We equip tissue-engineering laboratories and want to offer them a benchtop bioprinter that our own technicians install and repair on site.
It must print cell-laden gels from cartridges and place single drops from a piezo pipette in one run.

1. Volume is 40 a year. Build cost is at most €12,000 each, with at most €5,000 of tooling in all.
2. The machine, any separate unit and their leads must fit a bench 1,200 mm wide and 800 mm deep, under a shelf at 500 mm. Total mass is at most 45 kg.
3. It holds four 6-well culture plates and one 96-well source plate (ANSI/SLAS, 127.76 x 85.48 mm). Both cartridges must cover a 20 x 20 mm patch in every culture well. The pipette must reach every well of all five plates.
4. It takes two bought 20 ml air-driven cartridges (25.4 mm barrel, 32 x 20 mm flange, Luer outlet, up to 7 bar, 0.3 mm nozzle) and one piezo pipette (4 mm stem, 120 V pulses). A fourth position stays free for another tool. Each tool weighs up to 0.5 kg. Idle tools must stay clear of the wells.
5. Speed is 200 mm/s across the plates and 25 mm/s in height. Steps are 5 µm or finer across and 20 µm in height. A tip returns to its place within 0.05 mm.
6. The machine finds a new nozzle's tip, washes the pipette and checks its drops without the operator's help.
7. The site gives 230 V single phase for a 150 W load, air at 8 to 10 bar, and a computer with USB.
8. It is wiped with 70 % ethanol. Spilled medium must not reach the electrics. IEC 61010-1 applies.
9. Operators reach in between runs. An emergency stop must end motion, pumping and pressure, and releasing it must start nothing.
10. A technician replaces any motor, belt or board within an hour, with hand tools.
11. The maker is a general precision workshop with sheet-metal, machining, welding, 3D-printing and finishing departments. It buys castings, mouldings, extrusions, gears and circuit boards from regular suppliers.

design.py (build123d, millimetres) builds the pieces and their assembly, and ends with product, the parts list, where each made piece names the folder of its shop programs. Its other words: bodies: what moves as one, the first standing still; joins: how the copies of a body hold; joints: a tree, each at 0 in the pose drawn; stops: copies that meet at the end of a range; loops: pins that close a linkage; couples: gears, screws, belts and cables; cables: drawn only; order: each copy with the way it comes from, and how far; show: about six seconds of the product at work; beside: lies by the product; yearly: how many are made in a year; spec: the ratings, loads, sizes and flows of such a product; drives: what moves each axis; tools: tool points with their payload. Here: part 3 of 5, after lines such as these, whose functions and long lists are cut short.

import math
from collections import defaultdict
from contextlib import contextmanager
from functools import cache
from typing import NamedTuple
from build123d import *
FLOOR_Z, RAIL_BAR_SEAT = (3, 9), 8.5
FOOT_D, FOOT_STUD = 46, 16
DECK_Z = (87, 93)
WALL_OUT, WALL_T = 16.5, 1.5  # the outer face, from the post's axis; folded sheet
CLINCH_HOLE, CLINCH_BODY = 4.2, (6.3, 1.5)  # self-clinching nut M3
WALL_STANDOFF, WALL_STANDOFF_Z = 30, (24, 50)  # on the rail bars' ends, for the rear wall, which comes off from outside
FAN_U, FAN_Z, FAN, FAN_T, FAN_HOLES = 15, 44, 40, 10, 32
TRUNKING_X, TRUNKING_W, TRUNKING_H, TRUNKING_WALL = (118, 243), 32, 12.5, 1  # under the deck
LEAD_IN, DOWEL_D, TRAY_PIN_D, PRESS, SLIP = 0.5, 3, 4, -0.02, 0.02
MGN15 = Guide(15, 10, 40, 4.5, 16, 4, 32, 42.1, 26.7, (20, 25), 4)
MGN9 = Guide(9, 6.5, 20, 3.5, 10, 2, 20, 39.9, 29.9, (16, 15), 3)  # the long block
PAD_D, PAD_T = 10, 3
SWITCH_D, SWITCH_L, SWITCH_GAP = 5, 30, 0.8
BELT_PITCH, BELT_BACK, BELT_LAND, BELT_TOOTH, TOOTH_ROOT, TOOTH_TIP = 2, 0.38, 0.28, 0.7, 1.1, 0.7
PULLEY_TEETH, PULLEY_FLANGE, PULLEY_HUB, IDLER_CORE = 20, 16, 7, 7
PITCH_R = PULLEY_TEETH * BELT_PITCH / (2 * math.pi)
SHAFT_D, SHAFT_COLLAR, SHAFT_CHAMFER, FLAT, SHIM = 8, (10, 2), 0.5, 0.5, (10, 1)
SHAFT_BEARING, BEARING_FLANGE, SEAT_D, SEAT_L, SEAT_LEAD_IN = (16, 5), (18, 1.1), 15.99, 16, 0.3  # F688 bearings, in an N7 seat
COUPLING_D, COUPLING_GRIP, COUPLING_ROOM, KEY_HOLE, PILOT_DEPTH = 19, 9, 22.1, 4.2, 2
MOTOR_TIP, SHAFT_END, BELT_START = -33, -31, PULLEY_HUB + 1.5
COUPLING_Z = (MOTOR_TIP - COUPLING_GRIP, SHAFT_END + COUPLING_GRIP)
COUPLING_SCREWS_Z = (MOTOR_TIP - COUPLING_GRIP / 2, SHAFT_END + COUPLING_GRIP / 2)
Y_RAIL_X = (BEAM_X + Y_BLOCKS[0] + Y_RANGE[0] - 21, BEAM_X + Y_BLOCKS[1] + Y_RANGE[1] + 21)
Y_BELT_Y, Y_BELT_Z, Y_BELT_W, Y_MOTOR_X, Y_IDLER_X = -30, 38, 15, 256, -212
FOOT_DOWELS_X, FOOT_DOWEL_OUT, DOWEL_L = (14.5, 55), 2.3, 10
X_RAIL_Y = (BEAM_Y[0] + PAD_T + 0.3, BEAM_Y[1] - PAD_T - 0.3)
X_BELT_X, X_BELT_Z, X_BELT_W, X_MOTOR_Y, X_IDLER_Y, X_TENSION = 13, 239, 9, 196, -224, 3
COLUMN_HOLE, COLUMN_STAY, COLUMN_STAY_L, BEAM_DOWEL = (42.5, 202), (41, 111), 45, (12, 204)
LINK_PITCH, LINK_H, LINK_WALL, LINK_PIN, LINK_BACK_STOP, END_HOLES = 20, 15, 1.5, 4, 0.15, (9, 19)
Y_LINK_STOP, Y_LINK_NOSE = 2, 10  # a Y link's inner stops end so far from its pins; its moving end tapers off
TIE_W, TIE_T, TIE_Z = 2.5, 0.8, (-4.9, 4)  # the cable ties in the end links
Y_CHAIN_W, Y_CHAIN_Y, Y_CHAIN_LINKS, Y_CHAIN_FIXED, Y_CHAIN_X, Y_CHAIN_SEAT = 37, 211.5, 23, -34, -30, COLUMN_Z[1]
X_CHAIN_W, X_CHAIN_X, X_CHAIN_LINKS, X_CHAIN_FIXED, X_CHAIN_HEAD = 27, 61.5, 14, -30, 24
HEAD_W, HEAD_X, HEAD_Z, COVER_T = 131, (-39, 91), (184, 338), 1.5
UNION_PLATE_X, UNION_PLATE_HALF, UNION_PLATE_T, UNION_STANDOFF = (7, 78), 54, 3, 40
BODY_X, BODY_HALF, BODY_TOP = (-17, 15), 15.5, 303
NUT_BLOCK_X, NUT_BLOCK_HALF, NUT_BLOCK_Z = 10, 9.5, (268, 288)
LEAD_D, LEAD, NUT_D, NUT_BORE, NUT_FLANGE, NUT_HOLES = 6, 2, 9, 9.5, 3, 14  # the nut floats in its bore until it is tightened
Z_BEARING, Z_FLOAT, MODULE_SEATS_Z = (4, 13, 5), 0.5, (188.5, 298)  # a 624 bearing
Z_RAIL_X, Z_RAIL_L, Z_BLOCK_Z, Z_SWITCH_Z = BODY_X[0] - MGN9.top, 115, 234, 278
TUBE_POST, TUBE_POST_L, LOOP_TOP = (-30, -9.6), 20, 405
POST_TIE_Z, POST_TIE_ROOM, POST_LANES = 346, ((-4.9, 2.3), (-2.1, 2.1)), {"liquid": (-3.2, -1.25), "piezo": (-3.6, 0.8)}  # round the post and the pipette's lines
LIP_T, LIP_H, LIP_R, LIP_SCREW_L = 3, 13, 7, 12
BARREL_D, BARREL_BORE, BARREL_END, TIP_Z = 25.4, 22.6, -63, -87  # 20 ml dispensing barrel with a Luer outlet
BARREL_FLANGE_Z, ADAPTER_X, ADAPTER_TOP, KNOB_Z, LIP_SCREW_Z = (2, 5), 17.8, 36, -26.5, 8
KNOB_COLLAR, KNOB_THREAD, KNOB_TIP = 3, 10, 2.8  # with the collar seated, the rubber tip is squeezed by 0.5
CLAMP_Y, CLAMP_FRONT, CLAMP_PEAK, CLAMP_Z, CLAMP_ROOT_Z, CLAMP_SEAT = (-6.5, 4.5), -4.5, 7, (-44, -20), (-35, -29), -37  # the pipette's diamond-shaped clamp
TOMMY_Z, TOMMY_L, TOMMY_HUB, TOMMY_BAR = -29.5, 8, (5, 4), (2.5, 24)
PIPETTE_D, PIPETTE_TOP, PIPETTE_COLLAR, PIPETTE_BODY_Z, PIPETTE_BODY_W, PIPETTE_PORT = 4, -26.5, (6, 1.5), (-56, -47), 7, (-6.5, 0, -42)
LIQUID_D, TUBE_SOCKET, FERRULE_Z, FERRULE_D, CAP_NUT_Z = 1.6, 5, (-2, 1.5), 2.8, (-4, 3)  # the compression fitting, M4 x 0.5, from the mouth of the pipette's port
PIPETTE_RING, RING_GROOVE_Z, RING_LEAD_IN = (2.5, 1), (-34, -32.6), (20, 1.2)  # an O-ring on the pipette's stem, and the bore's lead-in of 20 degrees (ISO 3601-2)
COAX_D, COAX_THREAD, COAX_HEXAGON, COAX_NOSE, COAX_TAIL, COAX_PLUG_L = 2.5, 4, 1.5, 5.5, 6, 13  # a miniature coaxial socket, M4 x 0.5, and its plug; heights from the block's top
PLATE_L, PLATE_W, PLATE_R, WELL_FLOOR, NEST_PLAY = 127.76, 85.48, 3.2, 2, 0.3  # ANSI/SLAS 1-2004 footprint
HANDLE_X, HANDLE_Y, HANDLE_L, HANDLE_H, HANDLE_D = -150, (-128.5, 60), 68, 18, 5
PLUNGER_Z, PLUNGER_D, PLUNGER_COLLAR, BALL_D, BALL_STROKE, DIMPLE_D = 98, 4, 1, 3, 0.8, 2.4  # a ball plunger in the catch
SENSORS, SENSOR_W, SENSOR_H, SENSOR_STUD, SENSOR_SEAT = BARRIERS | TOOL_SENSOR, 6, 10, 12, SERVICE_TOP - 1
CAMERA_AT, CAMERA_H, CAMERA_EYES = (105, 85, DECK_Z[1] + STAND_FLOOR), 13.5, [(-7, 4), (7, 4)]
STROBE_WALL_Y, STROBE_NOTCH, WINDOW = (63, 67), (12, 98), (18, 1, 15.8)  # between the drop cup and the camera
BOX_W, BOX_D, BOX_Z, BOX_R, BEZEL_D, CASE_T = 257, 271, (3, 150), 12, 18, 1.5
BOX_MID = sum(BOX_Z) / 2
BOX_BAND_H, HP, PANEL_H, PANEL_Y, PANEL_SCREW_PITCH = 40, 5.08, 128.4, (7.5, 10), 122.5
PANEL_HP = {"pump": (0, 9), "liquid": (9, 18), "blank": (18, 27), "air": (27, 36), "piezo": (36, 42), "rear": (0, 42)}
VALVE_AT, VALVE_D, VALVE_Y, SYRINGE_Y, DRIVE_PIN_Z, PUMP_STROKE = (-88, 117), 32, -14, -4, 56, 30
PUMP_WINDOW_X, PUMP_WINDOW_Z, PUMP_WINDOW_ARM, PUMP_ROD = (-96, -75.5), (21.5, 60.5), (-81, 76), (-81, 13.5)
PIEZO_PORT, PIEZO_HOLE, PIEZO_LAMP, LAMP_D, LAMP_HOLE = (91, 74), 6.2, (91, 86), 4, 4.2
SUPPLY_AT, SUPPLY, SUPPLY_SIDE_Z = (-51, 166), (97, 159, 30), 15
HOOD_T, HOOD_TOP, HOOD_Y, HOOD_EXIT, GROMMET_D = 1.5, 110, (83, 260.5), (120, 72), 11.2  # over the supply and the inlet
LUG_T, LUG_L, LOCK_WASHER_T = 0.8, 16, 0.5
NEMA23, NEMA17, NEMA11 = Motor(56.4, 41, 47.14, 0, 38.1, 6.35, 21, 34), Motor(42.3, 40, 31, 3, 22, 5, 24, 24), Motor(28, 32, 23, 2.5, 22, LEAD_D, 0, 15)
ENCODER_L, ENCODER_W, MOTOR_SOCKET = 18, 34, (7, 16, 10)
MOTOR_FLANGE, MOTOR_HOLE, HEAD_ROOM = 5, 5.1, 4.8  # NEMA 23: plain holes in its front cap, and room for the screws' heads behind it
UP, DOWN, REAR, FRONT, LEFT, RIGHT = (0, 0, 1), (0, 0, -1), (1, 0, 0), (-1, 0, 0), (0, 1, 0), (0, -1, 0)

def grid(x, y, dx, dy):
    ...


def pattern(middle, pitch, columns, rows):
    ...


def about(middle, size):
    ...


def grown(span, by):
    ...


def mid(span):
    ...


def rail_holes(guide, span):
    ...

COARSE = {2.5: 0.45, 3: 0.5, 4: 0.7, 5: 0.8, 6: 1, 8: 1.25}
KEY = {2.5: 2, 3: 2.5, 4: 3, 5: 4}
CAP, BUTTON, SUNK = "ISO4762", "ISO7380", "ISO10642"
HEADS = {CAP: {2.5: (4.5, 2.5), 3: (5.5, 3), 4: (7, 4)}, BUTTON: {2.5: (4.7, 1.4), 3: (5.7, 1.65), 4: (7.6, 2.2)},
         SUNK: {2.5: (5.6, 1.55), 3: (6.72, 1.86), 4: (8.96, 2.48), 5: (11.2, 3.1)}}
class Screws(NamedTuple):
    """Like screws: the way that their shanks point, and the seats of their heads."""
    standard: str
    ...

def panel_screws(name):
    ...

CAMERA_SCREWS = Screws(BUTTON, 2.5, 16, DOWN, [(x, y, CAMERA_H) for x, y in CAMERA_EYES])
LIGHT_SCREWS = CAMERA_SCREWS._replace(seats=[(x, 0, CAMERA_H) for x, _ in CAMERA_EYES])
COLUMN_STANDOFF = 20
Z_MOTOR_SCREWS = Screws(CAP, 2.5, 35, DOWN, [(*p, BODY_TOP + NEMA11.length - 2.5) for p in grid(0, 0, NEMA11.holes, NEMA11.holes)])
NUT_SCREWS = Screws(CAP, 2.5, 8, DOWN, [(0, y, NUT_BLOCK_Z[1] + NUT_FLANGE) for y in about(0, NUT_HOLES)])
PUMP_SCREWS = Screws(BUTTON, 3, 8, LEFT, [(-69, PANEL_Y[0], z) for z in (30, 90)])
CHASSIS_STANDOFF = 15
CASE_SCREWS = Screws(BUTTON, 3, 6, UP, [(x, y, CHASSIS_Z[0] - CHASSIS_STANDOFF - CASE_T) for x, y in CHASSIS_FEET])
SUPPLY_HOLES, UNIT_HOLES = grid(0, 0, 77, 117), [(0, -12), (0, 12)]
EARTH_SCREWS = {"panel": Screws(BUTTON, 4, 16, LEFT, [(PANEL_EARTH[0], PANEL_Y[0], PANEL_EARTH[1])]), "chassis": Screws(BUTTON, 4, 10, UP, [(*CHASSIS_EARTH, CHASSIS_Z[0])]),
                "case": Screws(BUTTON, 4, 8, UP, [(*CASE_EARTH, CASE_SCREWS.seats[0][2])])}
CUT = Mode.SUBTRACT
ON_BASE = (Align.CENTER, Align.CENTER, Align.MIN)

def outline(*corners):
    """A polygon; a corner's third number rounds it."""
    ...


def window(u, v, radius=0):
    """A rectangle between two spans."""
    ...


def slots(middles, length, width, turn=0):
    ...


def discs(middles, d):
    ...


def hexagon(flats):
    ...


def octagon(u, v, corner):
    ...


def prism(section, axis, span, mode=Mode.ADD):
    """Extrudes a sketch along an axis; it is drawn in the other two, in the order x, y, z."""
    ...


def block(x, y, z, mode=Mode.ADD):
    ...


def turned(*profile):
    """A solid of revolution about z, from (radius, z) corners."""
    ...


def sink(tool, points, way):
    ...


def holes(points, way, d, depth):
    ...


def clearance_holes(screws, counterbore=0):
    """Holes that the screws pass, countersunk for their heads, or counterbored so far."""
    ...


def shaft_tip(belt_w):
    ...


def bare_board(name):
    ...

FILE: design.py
def make_fluid_board():
    return bare_board("fluid")


# ---- Bought parts
@cache
def make_screw(standard, d, length):
    head, high = HEADS[standard][d]
    r, shank = head / 2, [(0, -length), (0.4 * d, -length), (d / 2, 0.1 * d - length)]
    crown = {CAP: [(d / 2, 0), (r, 0), (r, 0.9 * high), (0.9 * r, high), (0, high)],
             BUTTON: [(d / 2, 0), (r, 0), (r, 0.15 * high), (0.8 * r, 0.65 * high), (0.45 * r, high), (0, high)],
             SUNK: [(d / 2, d / 2 - r), (r, 0), (0, 0)]}[standard]
    with BuildPart() as screw:
        add(turned(*shank, *crown))
        prism(hexagon(KEY[d] * (1 if standard == CAP else 0.8)), "z", (crown[-1][1] - 0.6 * high, crown[-1][1]), CUT)
    return screw.part


def make_set_screw():
    with BuildPart() as screw:
        add(turned((0, -4), (1.15, -4), (1.5, -3.65), (1.5, 0), (0, 0)))
        prism(hexagon(1.5), "z", (-1.5, 0), CUT)
    return screw.part


def nut(d, flats, high):
    with BuildPart() as part:
        prism(hexagon(flats), "z", (0, high))
        holes([(0, 0, 0)], UP, d, high)
    return part.part


def make_clinch_nut():
    """Its body lies on z = 0, and its shank reaches into the sheet."""
    shank, (body, high) = (CLINCH_HOLE - PRESS) / 2, CLINCH_BODY
    return turned((1.5, 0.1 - WALL_T), (shank - 0.2, 0.1 - WALL_T), (shank, 0.4 - WALL_T), (shank, 0), (body / 2, 0), (body / 2, high), (1.5, high))


def dowel(d, length):
    return turned((0, 0), (0.4 * d, 0), (d / 2, 0.1 * d), (d / 2, length - 0.1 * d), (0.4 * d, length), (0, length))


def make_tray_dowel():
    """Its ball head touches the tray's hole on a line, so a tilted tray doesn't lock."""
    shank, r = DECK_Z[1] - DECK_Z[0], TRAY_PIN_D / 2
    with BuildPart() as pin:
        add(turned((0, 0), (r - 0.4, 0), (r, 0.4), (r, shank), (r - 0.6, shank), (r - 0.6, shank + 3), (0, shank + 3)))
        with Locations((0, 0, shank + 3)):
            Sphere(r)
    return pin.part


def make_ball_plunger():
    """Its collar lies on z = 0."""
    r, bore, floor = PLUNGER_D / 2, BALL_D / 2 + 0.02, PLUNGER_COLLAR - BALL_D
    return turned((0, -4), (r - 0.3, -4), (r, -3.7), (r, 0), (r + 0.3, 0), (r + 0.3, PLUNGER_COLLAR), (bore - 0.18, PLUNGER_COLLAR), (bore, 0.6), (bore, floor), (0, floor))


def make_plunger_ball():
    with BuildPart() as ball:
        with Locations((0, 0, PLUNGER_COLLAR + BALL_STROKE - BALL_D / 2)):
            Sphere(BALL_D / 2)
    return ball.part


def make_trunking():
    """Hangs under z = 0."""
    across, high = about(0, TRUNKING_W), (-TRUNKING_H, 0)
    with BuildPart() as trunking:
        prism(window(across, high, 1.5) - window(grown(across, -TRUNKING_WALL), grown(high, -TRUNKING_WALL), 0.5), "x", TRUNKING_X)
    return trunking.part


def standoff(d, length, stud=5):
    """Stands on z = 0; without a stud it is tapped at both ends."""
    with BuildPart() as part:
        prism(hexagon(d + 2.5 if d >= 3 else 4), "z", (0, length))
        holes([(0, 0, length)], DOWN, d, min(length - 1.5, 8) if stud else length)
        if stud:
            prism(discs([(0, 0)], d), "z", (-stud, 0))
    return part.part


def make_rubber_pad():
    return turned((0, 0), (PAD_D / 2, 0), (PAD_D / 2 - 0.8, -PAD_T), (0, -PAD_T))


def make_machine_foot():
    top = FLOOR_Z[0]
    return turned((0, 0), (FOOT_D / 2 - 1, 0), (FOOT_D / 2, 1), (FOOT_D / 2, top), (4, top), (4, top + FOOT_STUD), (0, top + FOOT_STUD))


def rail_section(guide, play):
    w, h = guide.width / 2 + play, guide.height
    half = [(w, -play), (w, 0.45 * h), (w - 0.08 * guide.width, 0.58 * h), (w - 0.08 * guide.width, 0.68 * h), (w, 0.8 * h), (w, h + play)]
    return outline(*half, *[(-u, v) for u, v in half[::-1]])


def rail(guide, span):
    span = about(0, span[1] - span[0])
    with BuildPart() as part:
        prism(rail_section(guide, 0), "x", span)
        with Locations(*[(x, 0, guide.height) for x in rail_holes(guide, span)]):
            CounterBoreHole(1.75, 3, guide.sink)
    return part.part


def ball_block(guide):
    with BuildPart() as part:
        block(about(0, guide.steel_l), about(0, guide.block_w), (guide.gap, guide.top))
        block(about(0, guide.block_l), about(0, guide.block_w - 1), (guide.gap, guide.top - 0.6))  # end caps with wipers
        prism(rail_section(guide, 0.05), "x", about(0, guide.block_l), CUT)
        holes([(x, y, guide.top) for x, y in grid(0, 0, *guide.holes)], DOWN, 3, guide.deep)
    return part.part


def motor_case(motor):
    """Flange on z = 0, with the encoder on its rear."""
    side, end = about(0, motor.side), -motor.length - ENCODER_L
    with BuildPart() as case:
        prism(octagon(side, side, 3), "z", (-motor.length, 0))
        for x, y in grid(0, 0, motor.side, motor.side):
            prism(octagon(about(x, 14), about(y, 14), 6.9), "z", (9 - motor.length, -8), CUT)
        prism(discs([(0, 0)], motor.pilot), "z", (0, 1.6))
        prism(window(about(0, ENCODER_W), about(0, ENCODER_W), 8), "z", (end, -motor.length))
        block((side[1], side[1] + MOTOR_SOCKET[0]), about(0, MOTOR_SOCKET[1]), (-motor.length, MOTOR_SOCKET[2] - motor.length))
        holes([(0, 0, -7.5)], DOWN, motor.rotor_d + 0.3, motor.length - 15)
        holes([(0, 0, 2)], DOWN, motor.shaft_d + 0.1, motor.length + 10)
        holes([(x, y, 0) for x, y in grid(0, 0, motor.holes, motor.holes)], DOWN, motor.thread or MOTOR_HOLE, MOTOR_FLANGE)
        if not motor.thread:
            for x, y in grid(0, 0, motor.holes + 2 * HEAD_ROOM, motor.holes + 2 * HEAD_ROOM):
                prism(window(about(x, 4 * HEAD_ROOM), about(y, 4 * HEAD_ROOM), HEAD_ROOM), "z", (-motor.length, -MOTOR_FLANGE), CUT)
    return case.part


def motor_rotor(motor):
    r = motor.shaft_d / 2
    with BuildPart() as rotor:
        prism(discs([(0, 0)], motor.shaft_d), "z", (-motor.length - 7.9, motor.shaft_l))
        prism(discs([(0, 0)], motor.rotor_d), "z", (8 - motor.length, -8))
        block((r - FLAT, r), (-r, r), (3, motor.shaft_l), CUT)
    return rotor.part


def toothed_wheel(start, belt_w):
    """Teeth between two flanges, from z = start."""
    outer, face = PITCH_R - BELT_LAND + 0.03, (start + 1, start + belt_w + 2)
    with BuildSketch() as teeth:
        Circle(outer)
        with PolarLocations(outer, PULLEY_TEETH):
            Polygon((0.3, 0.72), (-0.78, 0.45), (-0.78, -0.45), (0.3, -0.72), align=None, mode=CUT)
    with BuildPart() as wheel:
        prism(teeth.sketch, "z", face)
        for span in ((start, face[0]), (face[1], face[1] + 0.8)):
            prism(discs([(0, 0)], PULLEY_FLANGE), "z", span)
    return wheel.part


def pulley(belt_w):
    with BuildPart() as part:
        add(toothed_wheel(PULLEY_HUB, belt_w))
        prism(discs([(0, 0)], PULLEY_FLANGE), "z", (0, PULLEY_HUB))
        holes([(0, 0, 0)], UP, SHAFT_D, shaft_tip(belt_w))
        holes([(0, 0, PULLEY_HUB / 2)], REAR, 3, PULLEY_FLANGE)
    return part.part


def coupling(motor):
    """Two hubs, with the disc pack between the shafts' ends."""
    (z0, z1), r, bore = COUPLING_Z, COUPLING_D / 2, (motor.shaft_d + SLIP) / 2
    with BuildPart() as part:
        add(turned((bore, z0), (r, z0), (r, MOTOR_TIP), (r - 1, MOTOR_TIP), (r - 1, SHAFT_END), (r, SHAFT_END), (r, z1), (SHAFT_D / 2, z1), (SHAFT_D / 2, MOTOR_TIP), (bore, MOTOR_TIP)))
        holes([(0, 0, z) for z in COUPLING_SCREWS_Z], REAR, 3, COUPLING_D)
    return part.part


def make_flanged_outer_ring():
    """Its flange lies on z = 0."""
    (d, width), (flange_d, flange) = SHAFT_BEARING, BEARING_FLANGE
    return turned((5.4, flange - width), (d / 2, flange - width), (d / 2, 0), (flange_d / 2, 0), (flange_d / 2, flange), (5.4, flange))


def make_flanged_inner_ring():
    with BuildPart() as inner:
        with Locations((0, 0, BEARING_FLANGE[1] - SHAFT_BEARING[1])):
            add(ring(SHAFT_D, 10.7, SHAFT_BEARING[1]))
    return inner.part


def idler(belt_w):
    with BuildPart() as part:
        add(toothed_wheel(1, belt_w))
        holes([(0, 0, 0)], UP, IDLER_CORE + 0.1, belt_w + 4)
    return part.part


def idler_core(belt_w):
    r = IDLER_CORE / 2
    return turned((2.05, 0), (r + 1, 0), (r + 1, 0.9), (r, 0.9), (r, belt_w + 4), (2.05, belt_w + 4))


def belt(centres, width):
    """Round pulleys at x = 0 and x = centres."""
    def point(s, h):
        s, wrap, r = s % (2 * centres + 2 * math.pi * PITCH_R), math.pi * PITCH_R, PITCH_R + h
        if s < centres:
            return (s, r)
        if s < centres + wrap:
            return (centres + r * math.sin((s - centres) / PITCH_R), r * math.cos((s - centres) / PITCH_R))
        if s < 2 * centres + wrap:
            return (2 * centres + wrap - s, -r)
        turn = (s - 2 * centres - wrap) / PITCH_R
        return (-r * math.sin(turn), -r * math.cos(turn))

    tooth = [(-TOOTH_ROOT / 2, 0), (-TOOTH_TIP / 2, BELT_TOOTH), (TOOTH_TIP / 2, BELT_TOOTH), (TOOTH_ROOT / 2, 0)]
    count = round(2 * centres / BELT_PITCH) + PULLEY_TEETH
    inside = Wire.make_polygon([(*point(k * BELT_PITCH + s, -BELT_LAND - depth), 0) for k in range(count) for s, depth in tooth])
    back = slots([(centres / 2, 0)], centres + 2 * (PITCH_R + BELT_BACK), 2 * (PITCH_R + BELT_BACK)).wire()
    with BuildPart() as part:
        extrude(Pos(0, 0, -width / 2) * Face(back, [inside]), amount=width, dir=UP)
    return part.part


def make_home_switch():
    return turned((0, 0), (SWITCH_D / 2, 0), (SWITCH_D / 2, SWITCH_L - 4), (1.8, SWITCH_L - 4), (1.8, SWITCH_L), (0, SWITCH_L))

def make_z_motor():
    side, top = about(0, NEMA11.side), BODY_TOP + NEMA11.length
    with BuildPart() as case:
        prism(octagon(side, side, 0.8), "z", (BODY_TOP, top))
        prism(discs([(0, 0)], NEMA11.pilot), "z", (BODY_TOP - 1.8, BODY_TOP))
        holes([(0, 0, BODY_TOP - 2)], UP, 5.1, NEMA11.length)
        holes([(0, 0, BODY_TOP + 6)], UP, NEMA11.rotor_d + 0.3, NEMA11.length - 12)
        clearance_holes(Z_MOTOR_SCREWS, counterbore=3)
    return case.part


def make_lead_screw():
    foot, r, top, rotor = HEAD_Z[0], Z_BEARING[0] / 2 - 0.01, BODY_TOP + NEMA11.length, NEMA11.rotor_d / 2
    shoulder = foot + Z_BEARING[2] + Z_FLOAT  # the motor locates the screw; its journal slides into the foot bearing, with its shoulder free
    return turned((0, foot), (r - 0.3, foot), (r, foot + 0.3), (r, shoulder), (LEAD_D / 2, shoulder), (LEAD_D / 2, BODY_TOP - 2),
                  (2.5, BODY_TOP - 2), (2.5, BODY_TOP + 6.1), (rotor, BODY_TOP + 6.1), (rotor, top - 6.1), (2.5, top - 6.1), (2.5, top - 2.1), (0, top - 2.1))


def make_lead_nut():
    top = NUT_BLOCK_Z[1]
    with BuildPart() as part:
        prism(slots([(0, 0)], 2 * NUT_BLOCK_HALF, 12, 90), "z", (top, top + NUT_FLANGE))
        prism(discs([(0, 0)], NUT_D), "z", (top - 12, top))
        holes([(0, 0, top - 12)], UP, LEAD_D, 12 + NUT_FLANGE)
        clearance_holes(NUT_SCREWS)
    return part.part


def ring(bore, d, width):
    return turned((bore / 2, 0), (d / 2, 0), (d / 2, width), (bore / 2, width))


def chain_link(width, end=None, stop=0, nose=0):
    """Its eye is at the origin, its pins one pitch along x; z points to the inside of the bend. An end link has a floor with two holes, and a saddle for a cable tie.
    Inner stops, ending so far from the pins, give the chain a larger bend radius."""
    r, t, half, p = LINK_H / 2 - (0 if end else 0.2), LINK_WALL, width / 2, LINK_PITCH
    room, joint = half - 2 * t - 0.4, LINK_H / 2 + 0.3
    web = {None: (joint, p - joint), "fixed": (p - END_HOLES[1] - 5, p - joint), "moving": (joint, END_HOLES[1] + 5)}[end]
    with BuildPart() as link:
        for side in (-1, 1):
            outer, inner = sorted((side * half, side * (half - t))), sorted((side * (half - t - 0.2), side * (room + 0.2)))
            prism(window(web, (-r, r)), "y", sorted((side * half, side * room)))
            if end != "fixed":
                prism(window((0, joint), (-r, r)) + discs([(0, 0)], 2 * r) - discs([(0, 0)], LINK_PIN + 0.2), "y", inner)
            if end != "moving":
                prism(window((p - joint, p), (-r, r)) + discs([(p, 0)], 2 * r), "y", outer)
                prism(discs([(p, 0)], LINK_PIN), "y", sorted((side * half, side * (room + 0.3))))
            if nose and end == "moving":
                prism(outline((web[1], -r), (web[1] + nose, r - 2 * t), (web[1] + nose, r), (web[1], r)), "y", sorted((side * half, side * room)))
            if stop:
                block((web[0] if end == "fixed" else stop, web[1] if end == "moving" else p - stop), sorted((side * room, side * (room - 2))), (r - t, r))
        if end:
            floor, span = ((-r, t - r), (web[0], p - 5)) if end == "fixed" else ((r - t, r), (5, web[1]))
            block(span, (-room, room), floor)
            prism(discs([(p - u if end == "fixed" else u, 0) for u in END_HOLES], 3.4), "z", floor, CUT)
            (tie, up), saddle = (p - mid(END_HOLES), -1) if end == "fixed" else (mid(END_HOLES), 1), about(0, 2 * room - 5)
            block(about(tie, 4.2), saddle, sorted((up * (r - t), up * TIE_Z[1])))
            block(about(tie, TIE_W + 0.2), saddle, sorted((up * (r - t), -up * TIE_Z[0])), CUT)
        else:
            block((LINK_BACK_STOP, p - LINK_BACK_STOP), (-room, room), (-r, t - r))
            block((4, joint - 0.5), about(0, 2 * room - 6), (-r, t - r), CUT)
            block((p - joint + 0.5, p - 4), about(0, 2 * room - 6), (-r, t - r), CUT)
            block((6, p - 6), (-room, room), (r - t, r))
    return link.part


def cable_tie(width):
    across = about(0, width - 4 * LINK_WALL - 2.6)
    with BuildPart() as tie:
        prism(window(grown(across, TIE_T), grown(TIE_Z, TIE_T), 1.5 + TIE_T) - window(across, TIE_Z, 1.5), "x", about(0, TIE_W))
        block(about(0, 4), about(0, 4.5), (TIE_Z[1], TIE_Z[1] + 3))
    return tie.part


def make_post_tie():
    along, across = POST_TIE_ROOM
    with BuildPart() as tie:
        prism(window(grown(along, TIE_T), grown(across, TIE_T), 1 + TIE_T) - window(along, across, 1), "z", about(0, TIE_W))
        block(about(0, 4), (across[1], across[1] + 3), about(0, 4))
    return tie.part


def make_barrel():
    r, bore, (f0, f1) = BARREL_D / 2, BARREL_BORE / 2, BARREL_FLANGE_Z
    with BuildPart() as barrel:
        add(turned((bore, f1), (r + 0.8, f1), (r + 0.8, 0), (r, 0), (r, BARREL_END), (r - 2, BARREL_END - 3), (2.1, BARREL_END - 5), (1.9, BARREL_END - 11),
                   (1, BARREL_END - 11), (1, BARREL_END - 3.8), (bore - 1.4, BARREL_END - 1.8), (bore, BARREL_END + 0.5)))
        prism(window(about(0, 32), about(0, 20), 4) - discs([(0, 0)], BARREL_BORE), "z", BARREL_FLANGE_Z)
    return barrel.part


def make_air_adapter():
    seat = BARREL_FLANGE_Z[1]
    with BuildPart() as adapter:
        prism(window(about(0, 2 * ADAPTER_X), about(0, 22), 6), "z", (seat, seat + 8))
        add(turned((0, -5), (11.1, -5), (11.1, -3.4), (9.9, -3.4), (9.9, -1.2), (11.1, -1.2), (11.1, seat + 8), (10.5, seat + 11), (7, seat + 14), (3, seat + 15), (3, seat + 18),
                   (1.4, seat + 19), (1.4, ADAPTER_TOP - 3), (1.65, ADAPTER_TOP - 3), (1.15, ADAPTER_TOP), (0, ADAPTER_TOP)))
        for side in (-1, 1):  # bayonet hooks under the barrel's flange
            block(sorted((side * 16.1, side * ADAPTER_X)), (-5, 5), (0.3, seat))
            block(sorted((side * 14.2, side * ADAPTER_X)), (-5, 5), (0.3, BARREL_FLANGE_Z[0]))
        holes([(0, 0, -5)], UP, 1.6, ADAPTER_TOP + 5)
    return adapter.part


def make_adapter_seal():
    with BuildPart() as seal:
        with Locations((0, 0, -2.3)):
            Torus(10.6, 0.85)
    return seal.part


def make_cartridge_piston():
    r = BARREL_BORE / 2 - 0.02
    return turned((0, -26), (r - 1.5, -24), (r, -22), (r, -14), (r - 1, -14), (r - 1, -21.5), (0, -24.5))


def make_nozzle():
    top = BARREL_END - 5
    return turned((2.1, top), (3.3, top), (3.3, top - 1), (2.8, top - 1), (2.5, top - 7), (0.45, TIP_Z), (0.15, TIP_Z), (1.9, top - 7), (1.9, top - 6))


def make_pipette():
    """The clamp grips its stem, above the collar. The tube goes into the port on its body, whose mouth is the ferrule's cone."""
    r, collar, under, groove = PIPETTE_D / 2, PIPETTE_COLLAR[0] / 2, CLAMP_SEAT - PIPETTE_COLLAR[1], PIPETTE_RING[0] / 2
    (x, _, mouth), (low, high), tube, chip = PIPETTE_PORT, PIPETTE_BODY_Z, LIQUID_D / 2, TIP_Z + 13
    with BuildPart() as pipette:
        add(turned((0, PIPETTE_TOP), (r - 0.4, PIPETTE_TOP), (r, PIPETTE_TOP - 0.4), (r, RING_GROOVE_Z[1]), (groove, RING_GROOVE_Z[1]), (groove, RING_GROOVE_Z[0]), (r, RING_GROOVE_Z[0]),
                   (r, CLAMP_SEAT), (collar, CLAMP_SEAT), (collar, under), (r, under), (r, low), (collar, low), (r, low - 3), (r, chip + 7), (1.5, chip + 5), (1.5, chip), (0, chip)))
        prism(slots([(x / 2, 0)], PIPETTE_BODY_W - x, PIPETTE_BODY_W), "z", PIPETTE_BODY_Z)
        prism(discs([(x, 0)], PIPETTE_D), "z", (high, mouth))
        sink(turned((0, 0), (FERRULE_D / 2, 0), (tube, -FERRULE_Z[0]), (tube, TUBE_SOCKET), (0.5, TUBE_SOCKET), (0.5, mouth - mid(PIPETTE_BODY_Z)), (0, mouth - mid(PIPETTE_BODY_Z))), [PIPETTE_PORT], DOWN)
        block((x - 0.6, 0.6), (-0.6, 0.6), about(mid(PIPETTE_BODY_Z), 1), CUT)
        holes([(0, 0, chip)], UP, 1, mid(PIPETTE_BODY_Z) - chip)
    return pipette.part


def make_ferrule():
    return turned((LIQUID_D / 2, FERRULE_Z[0]), (FERRULE_D / 2, 0), (FERRULE_D / 2, FERRULE_Z[1]), (LIQUID_D / 2, FERRULE_Z[1]))


def make_ferrule_nut():
    with BuildPart() as cap:
        prism(hexagon(5.5), "z", CAP_NUT_Z)
        holes([(0, 0, CAP_NUT_Z[0])], UP, PIPETTE_D, FERRULE_Z[1] - CAP_NUT_Z[0])
        holes([(0, 0, CAP_NUT_Z[0])], UP, LIQUID_D + 0.2, CAP_NUT_Z[1] - CAP_NUT_Z[0])
    return cap.part


def make_pipette_chip():
    with BuildPart() as chip:
        prism(outline((-1.5, TIP_Z + 13), (-1.5, TIP_Z + 4), (-0.4, TIP_Z), (0.4, TIP_Z), (1.5, TIP_Z + 4), (1.5, TIP_Z + 13)), "y", about(0, 1.5))
        block((-0.9, 0.9), (0.75, 1), (TIP_Z + 5, TIP_Z + 10))  # the piezo plate, on the pump chamber's membrane
        prism(outline((-0.3, TIP_Z + 13), (-0.2, TIP_Z + 11), (-1, TIP_Z + 7.5), (-0.1, TIP_Z + 3), (-0.1, TIP_Z), (0.1, TIP_Z), (0.1, TIP_Z + 3), (1, TIP_Z + 7.5),
                      (0.2, TIP_Z + 11), (0.3, TIP_Z + 13)), "y", (0.25, 0.55), CUT)
    return chip.part


def thumb_screw(length, head):
    with BuildPart() as screw:
        add(turned((0, -length), (1.2, -length), (1.5, 0.3 - length), (1.5, 0), (head / 2, 0), (head / 2, 3), (head / 2 - 0.5, 3.5), (0, 3.5)))
        with PolarLocations(head / 2, 16):
            Cylinder(0.35, 3.5, align=ON_BASE, mode=CUT)
    return screw.part


def make_clamp_knob():
    """Its collar seats on z = 0, which limits the squeeze."""
    with BuildPart() as knob:
        with Locations((0, 0, KNOB_COLLAR)):
            add(thumb_screw(KNOB_COLLAR + KNOB_THREAD, 7))
        prism(discs([(0, 0)], 5), "z", (0, KNOB_COLLAR))
    return knob.part


def make_knob_tip():
    end = -KNOB_THREAD - KNOB_TIP
    return turned((0, end), (1, end), (1.2, end + 0.2), (1.2, -KNOB_THREAD), (0, -KNOB_THREAD))


def make_lip_screw():
    with BuildPart() as screw:
        add(thumb_screw(LIP_SCREW_L, 7))
        prism(hexagon(2), "z", (1.5, 3.5), CUT)
    return screw.part


def make_tommy_screw():
    (hub, high), (bar, length) = TOMMY_HUB, TOMMY_BAR
    with BuildPart() as screw:
        add(turned((0, -TOMMY_L), (1.2, -TOMMY_L), (1.5, 0.3 - TOMMY_L), (1.5, 0), (hub / 2, 0), (hub / 2, high - 0.4), (hub / 2 - 0.4, high), (0, high)))
        prism(discs([(0, high / 2)], bar), "x", about(0, length))
    return screw.part


def make_pipette_ring():
    bore, cord = PIPETTE_RING
    with BuildPart() as seal:
        with Locations((0, 0, mid(RING_GROOVE_Z))):
            Torus((bore + cord) / 2, cord / 2)
    return seal.part


def make_coax_socket():
    """Its hexagon lies on z = 0."""
    r = COAX_THREAD / 2
    with BuildPart() as socket:
        add(turned((0, -COAX_TAIL), (0.5, -COAX_TAIL), (0.5, -4), (r, -4), (r, COAX_NOSE), (1.3, COAX_NOSE), (1.3, COAX_NOSE - 3), (0, COAX_NOSE - 3)))
        prism(hexagon(5), "z", (0, COAX_HEXAGON))
    return socket.part


def make_coax_plug():
    """A coupling nut, the body and a crimp sleeve."""
    r, low = COAX_THREAD / 2, COAX_HEXAGON + 0.5
    with BuildPart() as plug:
        add(turned((0, COAX_NOSE), (2.3, COAX_NOSE), (2.3, COAX_PLUG_L - 4), (1.7, COAX_PLUG_L - 3.4), (1.7, COAX_PLUG_L), (0, COAX_PLUG_L)))
        prism(hexagon(5.2), "z", (low, COAX_NOSE + 1.5))
        holes([(0, 0, low)], UP, 2 * r, COAX_NOSE - low)
    return plug.part


def well_plate(columns, rows, pitch, bore, high):
    wells, edge = pattern((0, 0), (pitch, pitch), columns, rows), window(about(0, PLATE_L), about(0, PLATE_W), PLATE_R)
    with BuildPart() as plate:
        prism(edge, "z", (0, 3))
        prism(window(about(0, PLATE_L - 3), about(0, PLATE_W - 3), 2), "z", (3, high))
        prism(window(about(0, PLATE_L - 5), about(0, PLATE_W - 5), 1), "z", (0, high - 1), CUT)
        prism(discs(wells, bore + 1.6), "z", (1, high - 1))
        prism(discs(wells, bore), "z", (WELL_FLOOR, high), CUT)
    return plate.part


def make_tray_handle():
    with BuildPart() as handle:
        with BuildLine(Plane.XZ) as path:
            FilletPolyline((-HANDLE_L / 2, 0), (-HANDLE_L / 2, HANDLE_H), (HANDLE_L / 2, HANDLE_H), (HANDLE_L / 2, 0), radius=6)
        sweep(discs([(-HANDLE_L / 2, 0)], HANDLE_D).face(), path.line)
        holes([(x, 0, 0) for x in about(0, HANDLE_L)], UP, 3, 8)
    return handle.part


def make_sensor_head():
    with BuildPart() as head:
        prism(window(about(0, SENSOR_W), about(0, SENSOR_W), 0.8), "z", (0, SENSOR_H))
        prism(discs([(0, 0)], 3), "z", (-SENSOR_STUD, 0))
        holes([(-SENSOR_W / 2, 0, SENSOR_H - 3)], REAR, 2, 0.5)
    return head.part


def make_strobe_window():
    with BuildPart() as glass:
        block(about(0, WINDOW[0]), (-WINDOW[1], 0), (0, WINDOW[2]))
    return glass.part


def make_drop_camera():
    with BuildPart() as camera:
        block((-10, 10), (0, 16), (0, CAMERA_H))
        prism(discs([(0, 7)], 11), "y", (-14, 0))
        clearance_holes(CAMERA_SCREWS)
    return camera.part


def make_back_light():
    """Its LED lies on the axis of the camera's lens."""
    with BuildPart() as light:
        block((-10, 10), (-3.5, 3.5), (0, CAMERA_H))
        prism(discs([(0, 7)], 5), "y", (3.5, 6.5))
        clearance_holes(LIGHT_SCREWS)
    return light.part


def make_fan():
    with BuildPart() as fan:
        prism(window(about(0, FAN), about(0, FAN), 3), "z", (0, FAN_T))
        prism(discs([(0, 0)], 37.4) + discs(grid(0, 0, FAN_HOLES, FAN_HOLES), 3.5), "z", (0, FAN_T), CUT)
        prism(discs([(0, 0)], 21), "z", (0, FAN_T - 0.5))
        prism(window((-19, 19), (-1, 1)), "z", (0, 1.5))
        for k in range(7):
            with Locations(Pos(0, 0, 5.5) * Rot(0, 0, k * 360 / 7) * Pos(14, 0, 0) * Rot(50, 0, 0)):
                Box(8, 8, 0.7)
    return fan.part


def make_m12_socket():
    with BuildPart() as socket:
        prism(hexagon(19), "z", (0, 4))
        prism(discs([(0, 0)], 16), "z", (-15, 0))
        holes([(0, 0, 4)], DOWN, 12, 9)
    return socket.part


def make_m12_plug():
    return turned((0, -4), (6, -4), (6, 4), (7.3, 4), (7.3, 14), (6.5, 15), (6.5, 32), (4, 42), (0, 42))


def panel_fitting(d, flats, body, high, bore, barb=0):
    """A bulkhead, its hexagon on z = 0. Each end takes a tube of the bore, unless the inner one is a barb."""
    tail = [(barb / 2 - 0.5, -12), (barb / 2, -9), (barb / 2, -7), (d / 2, -7)] if barb else [(d / 2, -12)]
    with BuildPart() as fitting:
        prism(hexagon(flats), "z", (0, 4))
        add(turned((0, -12), *tail, (d / 2, 1), (body / 2, 1), (body / 2, high - 1), (body / 2 - 1, high), (0, high)))
        holes([(0, 0, -12)], UP, 0.6 * bore, high + 12)
        holes([(0, 0, high)], DOWN, bore, high - 4)
        if not barb:
            holes([(0, 0, -12)], UP, bore, 9)
    return fitting.part


def make_tube_gland():
    """Bored through: it grips the tube, which passes unbroken."""
    with BuildPart() as gland:
        add(panel_fitting(8, 11, 9, 9, LIQUID_D))
        holes([(0, 0, 9)], DOWN, LIQUID_D, 21)
    return gland.part


def hose_barb(d, bore=0):
    """Screws in on z = 0."""
    with BuildPart() as barb:
        prism(hexagon(4.5), "z", (0, 2))
        add(turned((0, -6), (1.5, -6), (1.5, 2), (0.42 * d, 2), (0.42 * d, 4.5), (d / 2, 4.5), (0.38 * d, 7), (0, 7)))
        if bore:
            holes([(0, 0, -6)], UP, bore, 13)
    return barb.part


def make_tube_union():
    """Its collar lies on z = 0."""
    with BuildPart() as union:
        prism(hexagon(10), "z", (0, 2.5))
        prism(discs([(0, 0)], 8), "z", (-10, 9))
        holes([(0, 0, 9)], DOWN, 2.5, 19)
        for z, way in ((9, DOWN), (-10, UP)):
            holes([(0, 0, z)], way, 4, 7)
    return union.part


def make_grommet():
    r = GROMMET_D / 2
    return turned((4, 1.5), (r + 1.5, 1.5), (r + 1.5, 0), (r, 0), (r, -HOOD_T), (r + 1.5, -HOOD_T), (r + 1.5, -HOOD_T - 1.5), (4, -HOOD_T - 1.5))


def make_lamp():
    return turned((0, -10), (LAMP_D / 2, -10), (LAMP_D / 2, 0), (3, 0), (3, 1), (1.8, 2.5), (0, 3))


def bush(length):
    return turned((2.7, -1.2), (5, -1.2), (5, 0), (3.6, 0), (3.6, length), (2.7, length))


def make_earth_lug():
    with BuildPart() as lug:
        prism(discs([(0, 0)], 8) + window((-1.5, 1.5), (0, 8)) - discs([(0, 0)], 4.3), "z", (0, LUG_T))
        prism(discs([(0, 2)], 4), "y", (6, LUG_L))
        holes([(0, LUG_L, 2)], RIGHT, 2.3, 8)
    return lug.part


def make_lock_washer():
    with BuildPart() as washer:
        add(ring(4.3, 8, LOCK_WASHER_T))
        with PolarLocations(4, 8):
            Box(1.6, 1, LOCK_WASHER_T, align=ON_BASE, mode=CUT)
    return washer.part


def make_bezel():
    with BuildPart() as bezel:
        prism(window(about(0, BOX_W), BOX_Z, BOX_R), "y", (0, BEZEL_D))
        chamfer(bezel.faces().sort_by(Axis.Y)[0].edges(), 2.5)
        prism(window(about(0, BOX_W - 24), about(BOX_MID, PANEL_H + 0.6), 2), "y", (0, PANEL_Y[1]), CUT)
        prism(window(about(0, 210), about(BOX_MID, 114), 1), "y", (0, BEZEL_D), CUT)
        for side in (-1, 1):  # grips
            prism(window(about(side * 112.5, 9), about(BOX_MID, 96), 2), "y", (1, PANEL_Y[1]))
            for z in about(BOX_MID, 80):
                prism(window(about(side * 112.5, 5), about(z, 7), 0.5), "y", (1, 4), CUT)
        for name in PANEL_HP:
            holes([(x, PANEL_Y[1], z) for x, _, z in panel_screws(name).seats], LEFT, 2.5, BEZEL_D - PANEL_Y[1])
    return bezel.part


def case_shell(side):
    wide, high = about(0, BOX_W - 2), grown(BOX_Z, -1)
    with BuildPart() as shell:
        prism(window(wide, high, BOX_R - 1) - window(grown(wide, -CASE_T), grown(high, -CASE_T), BOX_R - 1 - CASE_T), "y", (BEZEL_D, BOX_D - BEZEL_D))
        split(bisect_by=Plane.XY.offset(BOX_MID + side * BOX_BAND_H / 2), keep=Keep.TOP if side > 0 else Keep.BOTTOM)
        if side < 0:
            clearance_holes(CASE_SCREWS)
            clearance_holes(EARTH_SCREWS["case"])  # the paint is taken off round this hole
            holes([(0, BOX_D / 3, BOX_Z[0])], UP, 7, 3)  # a leak runs out here
    return shell.part


def make_case_side():
    with BuildPart() as strip:
        block((BOX_W / 2 - 6, BOX_W / 2 - 0.5), (BEZEL_D, BOX_D - BEZEL_D), about(BOX_MID, BOX_BAND_H))
        block((BOX_W / 2 - 2.5, BOX_W / 2), (BEZEL_D, BOX_D - BEZEL_D), about(BOX_MID, BOX_BAND_H - 14), CUT)
    return strip.part


def make_syringe_pump():
    with BuildPart() as pump:
        block((-103, -63), (PANEL_Y[1], 72), (20, 131))
        holes([(VALVE_AT[0], PANEL_Y[1], VALVE_AT[1])], LEFT, 14, 10)
        prism(slots([(VALVE_AT[0], DRIVE_PIN_Z - PUMP_STROKE / 2)], PUMP_STROKE + 8.2, 8.2, 90), "y", (PANEL_Y[1], 40), CUT)
        block(grown(PUMP_WINDOW_X, -1), (PANEL_Y[1], 18), grown(PUMP_WINDOW_Z, -1), CUT)
        prism(discs([PUMP_ROD], 3), "z", PUMP_WINDOW_Z)  # the drive's guide rod
        holes(PUMP_SCREWS.seats, LEFT, 3, 10)
        holes([(VALVE_AT[0] + u, 72, VALVE_AT[1]) for u in (0, 12)], RIGHT, 1.6, 8)  # the valve's inlet and outlet
    return pump.part


def make_pump_drive():
    with BuildPart() as drive:
        prism(discs([(VALVE_AT[0], DRIVE_PIN_Z)], 8), "y", (SYRINGE_Y + 3, 39.9))
        holes([(VALVE_AT[0], SYRINGE_Y + 3, DRIVE_PIN_Z)], LEFT, 3, 8)
    return drive.part


def make_pump_valve():
    with BuildPart() as valve:
        prism(discs([VALVE_AT], VALVE_D), "y", (VALVE_Y, PANEL_Y[0]))
        chamfer(valve.faces().sort_by(Axis.Y)[0].edges(), 1.5)
        holes([(x, VALVE_Y, VALVE_AT[1]) for x in about(VALVE_AT[0], 19)], LEFT, 2.5, 1)  # the sockets of its two screws
        prism(discs([VALVE_AT], 14), "y", (PANEL_Y[0], PANEL_Y[1] + 8))
        prism(discs([(VALVE_AT[0], SYRINGE_Y)], 12), "z", (VALVE_AT[1] - VALVE_D / 2 - 4, VALVE_AT[1]))
        holes([(VALVE_AT[0], SYRINGE_Y, VALVE_AT[1] - VALVE_D / 2 - 4)], UP, 6, 7)
    return valve.part


def make_syringe_barrel():
    top, low = VALVE_AT[1] - VALVE_D / 2 - 4, DRIVE_PIN_Z + 7
    return turned((0.5, top + 6), (3, top + 6), (3, top), (4.5, top), (4.5, low), (1.65, low), (1.65, top - 1), (0.5, top - 1))


def make_syringe_plunger():
    with BuildPart() as plunger:
        prism(discs([(0, 0)], 3.2), "z", (DRIVE_PIN_Z, VALVE_AT[1] - VALVE_D / 2 - 5.5))
        prism(discs([(0, DRIVE_PIN_Z)], 10), "y", (-3, 3))
        prism(discs([(0, DRIVE_PIN_Z)], 3.2), "y", (-3, 3), CUT)
    return plunger.part


def make_power_supply():
    width, length, high = SUPPLY
    with BuildPart() as supply:
        block(about(0, width), about(0, length), (0, high))
        block(about(0, width), (-length / 2, 17 - length / 2), (16, high), CUT)  # terminal row, at the end away from the vents
        holes([(x, 8 - length / 2, 16) for x, _ in pattern((0, 0), (9.5, 0), 7, 1)], DOWN, 6, 2)
        prism(slots(pattern((0, 8), (8, 40), 10, 3), 30, 3, 90), "z", (high - 1, high), CUT)
        holes([(x, y, 0) for x, y in SUPPLY_HOLES], UP, 3, 4)
        holes([(-width / 2, y, SUPPLY_SIDE_Z) for _, y in SUPPLY_HOLES[:2]], REAR, 3, 5.5)
    return supply.part


def fluid_unit(width, length, high, cap_d, cap_h, ports):
    """A body screwed on from below, with its coil, motor or bowl and its ports on top."""
    with BuildPart() as unit:
        prism(window(about(0, width), about(0, length), 1.5), "z", (0, high))
        if cap_h:
            prism(discs([(0, 0)], cap_d), "z", (high, high + cap_h))
        for x, y, z, d in ports.values():
            holes([(x, y, z)], DOWN, d, 6)
        holes([(x, y, 0) for x, y in UNIT_HOLES], UP, 3, 6)
    return unit.part


UNIT_SIZES = {"Regulator": (15, 50, 45, 0, 0, {"in": (0, 18, 45, 4), "out": (0, -10, 45, 4), "lead": (0, 4, 45, 3)}),
              "Air valve": (14, 40, 20, 13, 24, {"in": (0, 14, 20, 4), "out": (0, -14, 20, 4), "vent": (0, 2, 44, 4), "lead": (0, -3.5, 44, 2.5)}),
              "Air filter": (30, 48, 22, 26, 38, {"in": (0, 0, 60, 6), **{f"out {k + 1}": (9 * k - 9, 18, 22, 4) for k in range(3)}}),
              "Piezo amplifier": (32, 44, 24, 0, 0, {"lead": (8, -10, 24, 3), "out": (-8, -10, 24, 2.5)}),
              "Feed pump": (24, 40, 20, 20, 28, {"in": (0, 16, 20, 3.2), "out": (0, -16, 20, 3.2), "lead": (0, 0, 48, 2.5)}),
              "Diaphragm pump": (28, 40, 24, 24, 34, {"in": (0, 16, 24, 3.2), "out": (0, -16, 24, 3.2), "lead": (0, 0, 58, 2.5)}),
              "Relief valve": (14, 40, 16, 12, 14, {"in": (0, 15, 16, LIQUID_D), "out": (-3.5, -15, 16, LIQUID_D), "spill": (3.5, -15, 16, LIQUID_D)})}


def make_mains_inlet():
    with BuildPart() as inlet:
        prism(outline((-15.5, -25.7), (15.5, -25.7), (25, -3), (25, 3), (15.5, 25.7), (-15.5, 25.7), (-25, 3), (-25, -3)), "z", (0, 3))
        prism(window(about(0, 27), about(0, 47), 2), "z", (-24, 0))
        prism(outline((-12, -21.5), (12, -21.5), (12, -10), (7.5, -5.5), (-7.5, -5.5), (-12, -10)), "z", (-13, 3), CUT)
        block((-10, 10), (7.5, 20.5), (3, 6))  # rocker
        for x, y in ((-7, -15.5), (0, -11.5), (7, -15.5)):
            block(about(x, 2), about(y, 4), (-13, 1))
        clearance_holes(Screws(SUNK, 3, 3, DOWN, [(-20, 0, 3), (20, 0, 3)]))
    return inlet.part


def make_stop_button():
    return turned((0, -16), (11, -16), (11, 0), (15, 0), (15, 10), (11, 12), (11, 18), (20, 20), (20, 26), (15, 30), (0, 32))


def make_stop_contacts():
    with BuildPart() as contacts:
        prism(window((-15, 15), (-19, 19), 2), "z", (0, 42.5))
        holes([(0, 0, 0)], UP, 22, 15)
    return contacts.part


# ---- Pieces: how each is built, and what it is
ALLOY, SHEET = "aluminium 6061-T6", "aluminium 5052-H32"
SATIN, DARK, BLACK, ORANGE, PANEL = (colour + " anodised" for colour in ("#d3d5d9", "#55565b", "#1b1b1d", "#dd5420", "#45464b"))
WHITE = "#f1f1f1 paint"
shapes, pieces = {}, {}


def made(name, finish, material=ALLOY):
    folder = name.lower().replace(" ", "_")
    shapes[name], pieces[name] = globals()["make_" + folder], {"folder": folder, "material": material, "finish": finish}


def bought(name, shape, sold_as, material=None, finish=None, grams=None, threads=None, **more):
    entry = {"bought": sold_as, "material": material, "finish": finish, "grams": grams, "threads": threads, **more}
    shapes[name], pieces[name] = shape, {key: value for key, value in entry.items() if value}


def male(d, start, end, pitch=None):
    return [{"male": True, "d": d, "pitch": pitch or COARSE[d], "from": start, "to": end}]


def female(d, points, way, depth, pitch=None):
    return [{"male": False, "d": d, "pitch": pitch or COARSE[d], "from": p, "to": tuple(Vector(p) + Vector(way) * depth)} for p in points]


for name in ("Corner post", "Post cap", "Rail bar", "Plain rail bar", "Y motor bracket", "Idler bracket", "Tension block", "Y belt clamp", "Y clamp plate", "X motor plate",
             "Saddle", "Block plate", "X belt clamp", "Nut block", "Tray catch", "Service block", "Carriage plate", "X bearing housing"):
    made(name, "aluminium")
for name in ("Right upright", "Left upright", "Right gusset", "Left gusset", "Beam", "Z body", "Z slide", "Pipette holder", "Plate stand", "Strobe housing"):
    made(name, SATIN)
for name in ("Beam cover", "Chain shelf", "Head cover", "Right side plate", "Left side plate", "Service plate", "Strobe lid"):
    made(name, SATIN, SHEET)
for name in ("Front wall", "Rear wall", "Right wall", "Left wall"):
    made(name, WHITE, "steel DC01")
for name in ("Deck", "Cross bar", "Side bar", "Floor plate"):
    made(name, DARK)
for name in ("Pump panel", "Liquid panel", "Blank panel", "Air panel", "Piezo panel"):
    made(name, PANEL, SHEET)
for name in ("Chassis", "Rear panel", "Mains hood", "Union plate"):
    made(name, "aluminium", SHEET)
for name in ("Axis board", "Head board", "Fluid board"):
    made(name, "green", "FR4")
made("Deck hatch", DARK, SHEET)
made("Chain trough", WHITE, SHEET)
made("X clamp plate", "stainless steel", "stainless steel 304")
for name in ("Y shaft", "X shaft"):
    made(name, "stainless steel", "stainless steel 303")
made("Cross member", BLACK)
made("Tray", BLACK)
made("Cartridge holder", ORANGE)
made("Socket block", DARK)
made("Grip scoop", WHITE, "PA12")
made("Column cover", "#d3d5d9 paint", "PA12")
made("Groove strip", "white plastic", "ABS")
made("Wash block", "#c9cbce plastic", "acetal (POM)")
made("Nozzle wiper", "#e8956e plastic", "silicone")
made("Hatch gasket", "black rubber", "silicone")

bought("Set screw", make_set_screw, "ISO4026 M3x4")
bought("Nut M3", lambda: nut(3, 5.5, 2.4), "ISO4032 M3")
bought("Nut M4", lambda: nut(4, 7, 3.2), "ISO4032 M4")
for d, flats in ((4, 7), (5, 8), (6, 10)):
    bought(f"Thin nut M{d}", lambda d=d, flats=flats: nut(d, flats, d / 2), f"ISO4035 M{d}")
bought("Switch nut", lambda: nut(SWITCH_D, 8, 2.5), "ISO4035 M5x0.5")
bought("Clinch nut", make_clinch_nut, "self-clinching nut M3, knurled, hardened, for 1.5 sheet and a 4.2 hole", "steel C45", "zinc steel", None,
       female(3, [(0, 0, CLINCH_BODY[1])], DOWN, CLINCH_BODY[1] + WALL_T - 0.1))
bought("Dowel", lambda: dowel(DOWEL_D, DOWEL_L), "ISO2338 3x10")
bought("Tray dowel", make_tray_dowel, "locating pin, ground, with ball head 4 and press-fit shank 4 m6 x 6", "stainless steel 304", "ground steel")
sold_as = "press-fit ball plunger 4 x 5 with collar, ball 3, stroke 0.8, 2.5 to 6 N"
bought("Ball plunger", make_ball_plunger, sold_as, "stainless steel 304", "steel")
bought("Plunger ball", make_plunger_ball, sold_as, "bearing steel", "chrome")
bought("Trunking", make_trunking, "cable trunking 32 x 12.5 with snap-on lid, self-adhesive, 125 long", "PVC", "white plastic")
bought("Rubber pad", make_rubber_pad, "FOOT 10x3")
bought("Machine foot", make_machine_foot, "machine foot 46 x 3, rubber-faced steel, M8 stud", "steel", "dark grey paint", 40, male(8, (0, 0, FLOOR_Z[0]), (0, 0, FLOOR_Z[0] + FOOT_STUD)))
for name, d, length, finish in (("Board standoff", 3, 8, "brass"), ("Column standoff", 3, COLUMN_STANDOFF, "brass"), ("Column stay", 3, COLUMN_STAY_L, "brass"),
                                ("Head standoff", 3, 30, "brass"), ("Union standoff", 3, UNION_STANDOFF, "brass"), ("Wall standoff", 3, WALL_STANDOFF, "steel"),
                                ("Tube post", 2.5, TUBE_POST_L, "blackened steel")):
    bought(name, lambda d=d, length=length: standoff(d, length), f"hexagon standoff M{d} x {length}, male-female", finish.split()[-1], finish, None,
           male(d, (0, 0, 0), (0, 0, -5)) + female(d, [(0, 0, length)], DOWN, min(length - 1.5, 8)))
bought("Chassis standoff", lambda: standoff(3, CHASSIS_STANDOFF, 0), "hexagon standoff M3 x 15, female-female", "brass", "brass", None, female(3, [(0, 0, 0)], UP, CHASSIS_STANDOFF))
for axis, guide, span, per_metre, grams in (("Y", MGN15, Y_RAIL_X, 1060, 59), ("X", MGN15, X_RAIL_Y, 1060, 59), ("Z", MGN9, (0, Z_RAIL_L), 380, 26)):
    sold_as = f"profile rail and carriage miniature {guide.width}, {'long' if axis == 'Z' else 'standard'}, preloaded, {span[1] - span[0]:.0f} long"
    bought(f"{axis} rail", lambda g=guide, s=span: rail(g, s), sold_as, "bearing steel", "ground steel", round(per_metre * (span[1] - span[0]) / 1000))
    bought(f"{axis} ball block", lambda g=guide: ball_block(g), sold_as, "bearing steel", "ground steel", grams, female(3, [(x, y, guide.top) for x, y in grid(0, 0, *guide.holes)], DOWN, guide.deep))

for axis, motor, rating, grams, width, centres, finish in (("Y", NEMA23, "23, 56 x 41, 0.55 N m, 1.5 A", 520, Y_BELT_W, Y_MOTOR_X - Y_IDLER_X, "black rubber"),
                                                           ("X", NEMA17, "17, 42 x 40, 0.42 N m, 1.5 A", 310, X_BELT_W, X_MOTOR_Y - X_IDLER_Y, "#cfe04a plastic")):
    sold_as = f"stepper motor NEMA {rating}, with encoder 20000 counts"
    bought(f"{axis} motor", lambda m=motor: motor_case(m), sold_as, "laminated steel", "black paint", round(0.8 * grams),
           motor.thread and female(motor.thread, [(x, y, 0) for x, y in grid(0, 0, motor.holes, motor.holes)], DOWN, MOTOR_FLANGE))
    bought(f"{axis} rotor", lambda m=motor: motor_rotor(m), sold_as, "steel", "steel", round(0.2 * grams))
    bought(f"{axis} coupling", lambda m=motor: coupling(m), f"disc coupling 19 x 20, bores {motor.shaft_d} and {SHAFT_D}, 0.9 N m, without backlash", "aluminium 6061", "aluminium", None,
           female(3, [(d / 2 - FLAT, 0, z) for d, z in zip((motor.shaft_d, SHAFT_D), COUPLING_SCREWS_Z)], REAR, 6))
    bought(f"{axis} pulley", lambda w=width: pulley(w), f"timing pulley GT2, 20 teeth, {width} mm belt, bore {SHAFT_D}", "aluminium 6061", "aluminium", None,
           female(3, [(SHAFT_D / 2 - FLAT, 0, PULLEY_HUB / 2)], REAR, 4.5))
    sold_as = f"idler pulley GT2, 20 teeth, {width} mm belt, on two ball bearings, bore 4"
    bought(f"{axis} idler", lambda w=width: idler(w), sold_as, "aluminium 6061", "aluminium")
    bought(f"{axis} idler core", lambda w=width: idler_core(w), sold_as, "bearing steel", "steel")
    bought(f"{axis} belt", lambda c=centres, w=width: belt(c, w), f"timing belt GT2, {width} wide, open-ended, cut {2 * centres + PULLEY_TEETH * BELT_PITCH} long", "rubber", finish, flexible=True)
sold_as = "flanged ball bearing F688-2Z, 8 x 16 x 5, flange 18 x 1.1"
bought("Flanged outer ring", make_flanged_outer_ring, sold_as, "bearing steel", "ground steel", 3)
bought("Flanged inner ring", make_flanged_inner_ring, sold_as, "bearing steel", "ground steel", 1.4)
bought("Shim", lambda: ring(SHAFT_D + 0.1, *SHIM), "precision shim 8 x 10 x 1", "stainless steel 304", "steel")
sold_as = "lead screw stepper motor NEMA 11, 28 x 32, 0.06 N m, 0.67 A, Tr6 x 2 P1 (two starts, root 4.7), with preloaded nut"
bought("Z motor", make_z_motor, sold_as, "laminated steel", "black paint", 85)
bought("Lead screw", make_lead_screw, sold_as, "stainless steel 304", "rolled steel", 55, male(LEAD_D, (0, 0, HEAD_Z[0] + Z_BEARING[2] + Z_FLOAT), (0, 0, BODY_TOP - 2), LEAD))
bought("Lead nut", make_lead_nut, sold_as, "bronze", "brass", 8, female(LEAD_D, [(0, 0, NUT_BLOCK_Z[1] - 12)], UP, 12 + NUT_FLANGE, LEAD))
bought("Bearing inner ring", lambda: ring(Z_BEARING[0], 6.9, Z_BEARING[2]), "BEARING 624")
bought("Bearing outer ring", lambda: ring(7, Z_BEARING[1], Z_BEARING[2]), "BEARING 624")
bought("Home switch", make_home_switch, "inductive proximity switch M5 x 0.5, 3 mm on steel and aluminium, NPN, 24 V", "stainless steel 304", "steel", 6, male(SWITCH_D, (0, 0, 0), (0, 0, SWITCH_L - 4), 0.5))
for axis, width, form, radius in (("Y", Y_CHAIN_W, (Y_LINK_STOP, Y_LINK_NOSE), 38), ("X", X_CHAIN_W, (), 28)):
    for part, end in (("link", None), ("fixed end", "fixed"), ("moving end", "moving")):
        bought(f"{axis} chain {part}", lambda w=width, e=end, f=form: chain_link(w, e, *f), f"energy chain {part}, pitch 20, 15 x {width}, bend radius {radius}", "PA6-GF30", "#242426 plastic")
    bought(f"{axis} cable tie", lambda w=width: cable_tie(w), f"cable tie 2.5 x {160 if axis == 'Y' else 100}", "PA6", "black plastic", flexible=True)
bought("Post tie", make_post_tie, "cable tie 2.5 x 60", "PA6", "black plastic", flexible=True)
sold_as = "dispensing cartridge 20 ml with piston, air adapter and tapered Luer-lock nozzle, 7 bar"
bought("Barrel", make_barrel, sold_as, "PP", "#dedbd2 plastic")
bought("Air adapter", make_air_adapter, sold_as, "acetal (POM)", "#2f7fd0 plastic")
bought("Adapter seal", make_adapter_seal, sold_as, "rubber NBR", "black rubber")
bought("Cartridge piston", make_cartridge_piston, sold_as, "LDPE", "white plastic")
bought("Nozzle", make_nozzle, sold_as, "PP", "#dc4a5c plastic")
sold_as = "piezo pipette, silicon on glass, 100 to 400 pl, up to 120 V, with compression port M4 x 0.5, and coaxial lead, core and shield"
bought("Pipette", make_pipette, sold_as, "stainless steel 316", "stainless steel", None, male(PIPETTE_D, PIPETTE_PORT, (*PIPETTE_PORT[:2], PIPETTE_BODY_Z[1]), 0.5))
bought("Pipette chip", make_pipette_chip, sold_as, "glass", "dark grey plastic")
bought("Ferrule", make_ferrule, "ferrule for 1.6 mm tube", "PTFE", "white plastic")
bought("Ferrule nut", make_ferrule_nut, "compression cap nut M4 x 0.5, for 1.6 mm tube", "stainless steel 316", "stainless steel", None,
       female(PIPETTE_D, [(0, 0, CAP_NUT_Z[0])], UP, FERRULE_Z[1] - CAP_NUT_Z[0], 0.5))
bought("Pipette ring", make_pipette_ring, "O-ring 2.5 x 1", "rubber NBR", "black rubber")
bought("Coax socket", make_coax_socket, "miniature coaxial socket, screw-in M4 x 0.5, solder tail, core and shield, 250 V", "brass", "nickel", None,
       male(COAX_THREAD, (0, 0, 0), (0, 0, -4), 0.5) + male(COAX_THREAD, (0, 0, COAX_HEXAGON), (0, 0, COAX_NOSE), 0.5))
bought("Coax plug", make_coax_plug, "miniature coaxial cable plug, crimp, screw coupling, for 2.5 cable, core and shield, 250 V", "brass", "nickel", None,
       female(COAX_THREAD, [(0, 0, COAX_NOSE)], DOWN, COAX_NOSE - COAX_HEXAGON - 0.5, 0.5))
sold_as = f"knurled thumb screw M3 x {KNOB_THREAD} with collar and rubber tip, head 7"
bought("Clamp knob", make_clamp_knob, sold_as, "stainless steel 304", "black plastic", None, male(3, (0, 0, 0), (0, 0, -KNOB_THREAD)))
bought("Knob tip", make_knob_tip, sold_as, "rubber NBR", "black rubber")
bought("Lip screw", make_lip_screw, f"knurled thumb screw M3 x {LIP_SCREW_L}, head 7 with hexagon socket", "brass", "nickel", None, male(3, (0, 0, 0), (0, 0, -LIP_SCREW_L)))
bought("Tommy screw", make_tommy_screw, f"tommy screw M3 x {TOMMY_L} with fixed bar {TOMMY_BAR[1]}", "steel", "blackened steel", None, male(3, (0, 0, 0), (0, 0, -TOMMY_L)))
bought("Plunger knob", lambda: thumb_screw(12, 13), "knurled thumb screw M3 x 12, head 13", "stainless steel 304", "steel", None, male(3, (0, 0, 0), (0, 0, -12)))
bought("Culture plate", lambda: well_plate(3, 2, 39.12, 35, 20), "6-well culture plate", "PS", "clear", prop=True)
bought("Source plate", lambda: well_plate(12, 8, 9, 6.6, 14.4), "96-well plate", "PP", "#ededed plastic", prop=True)
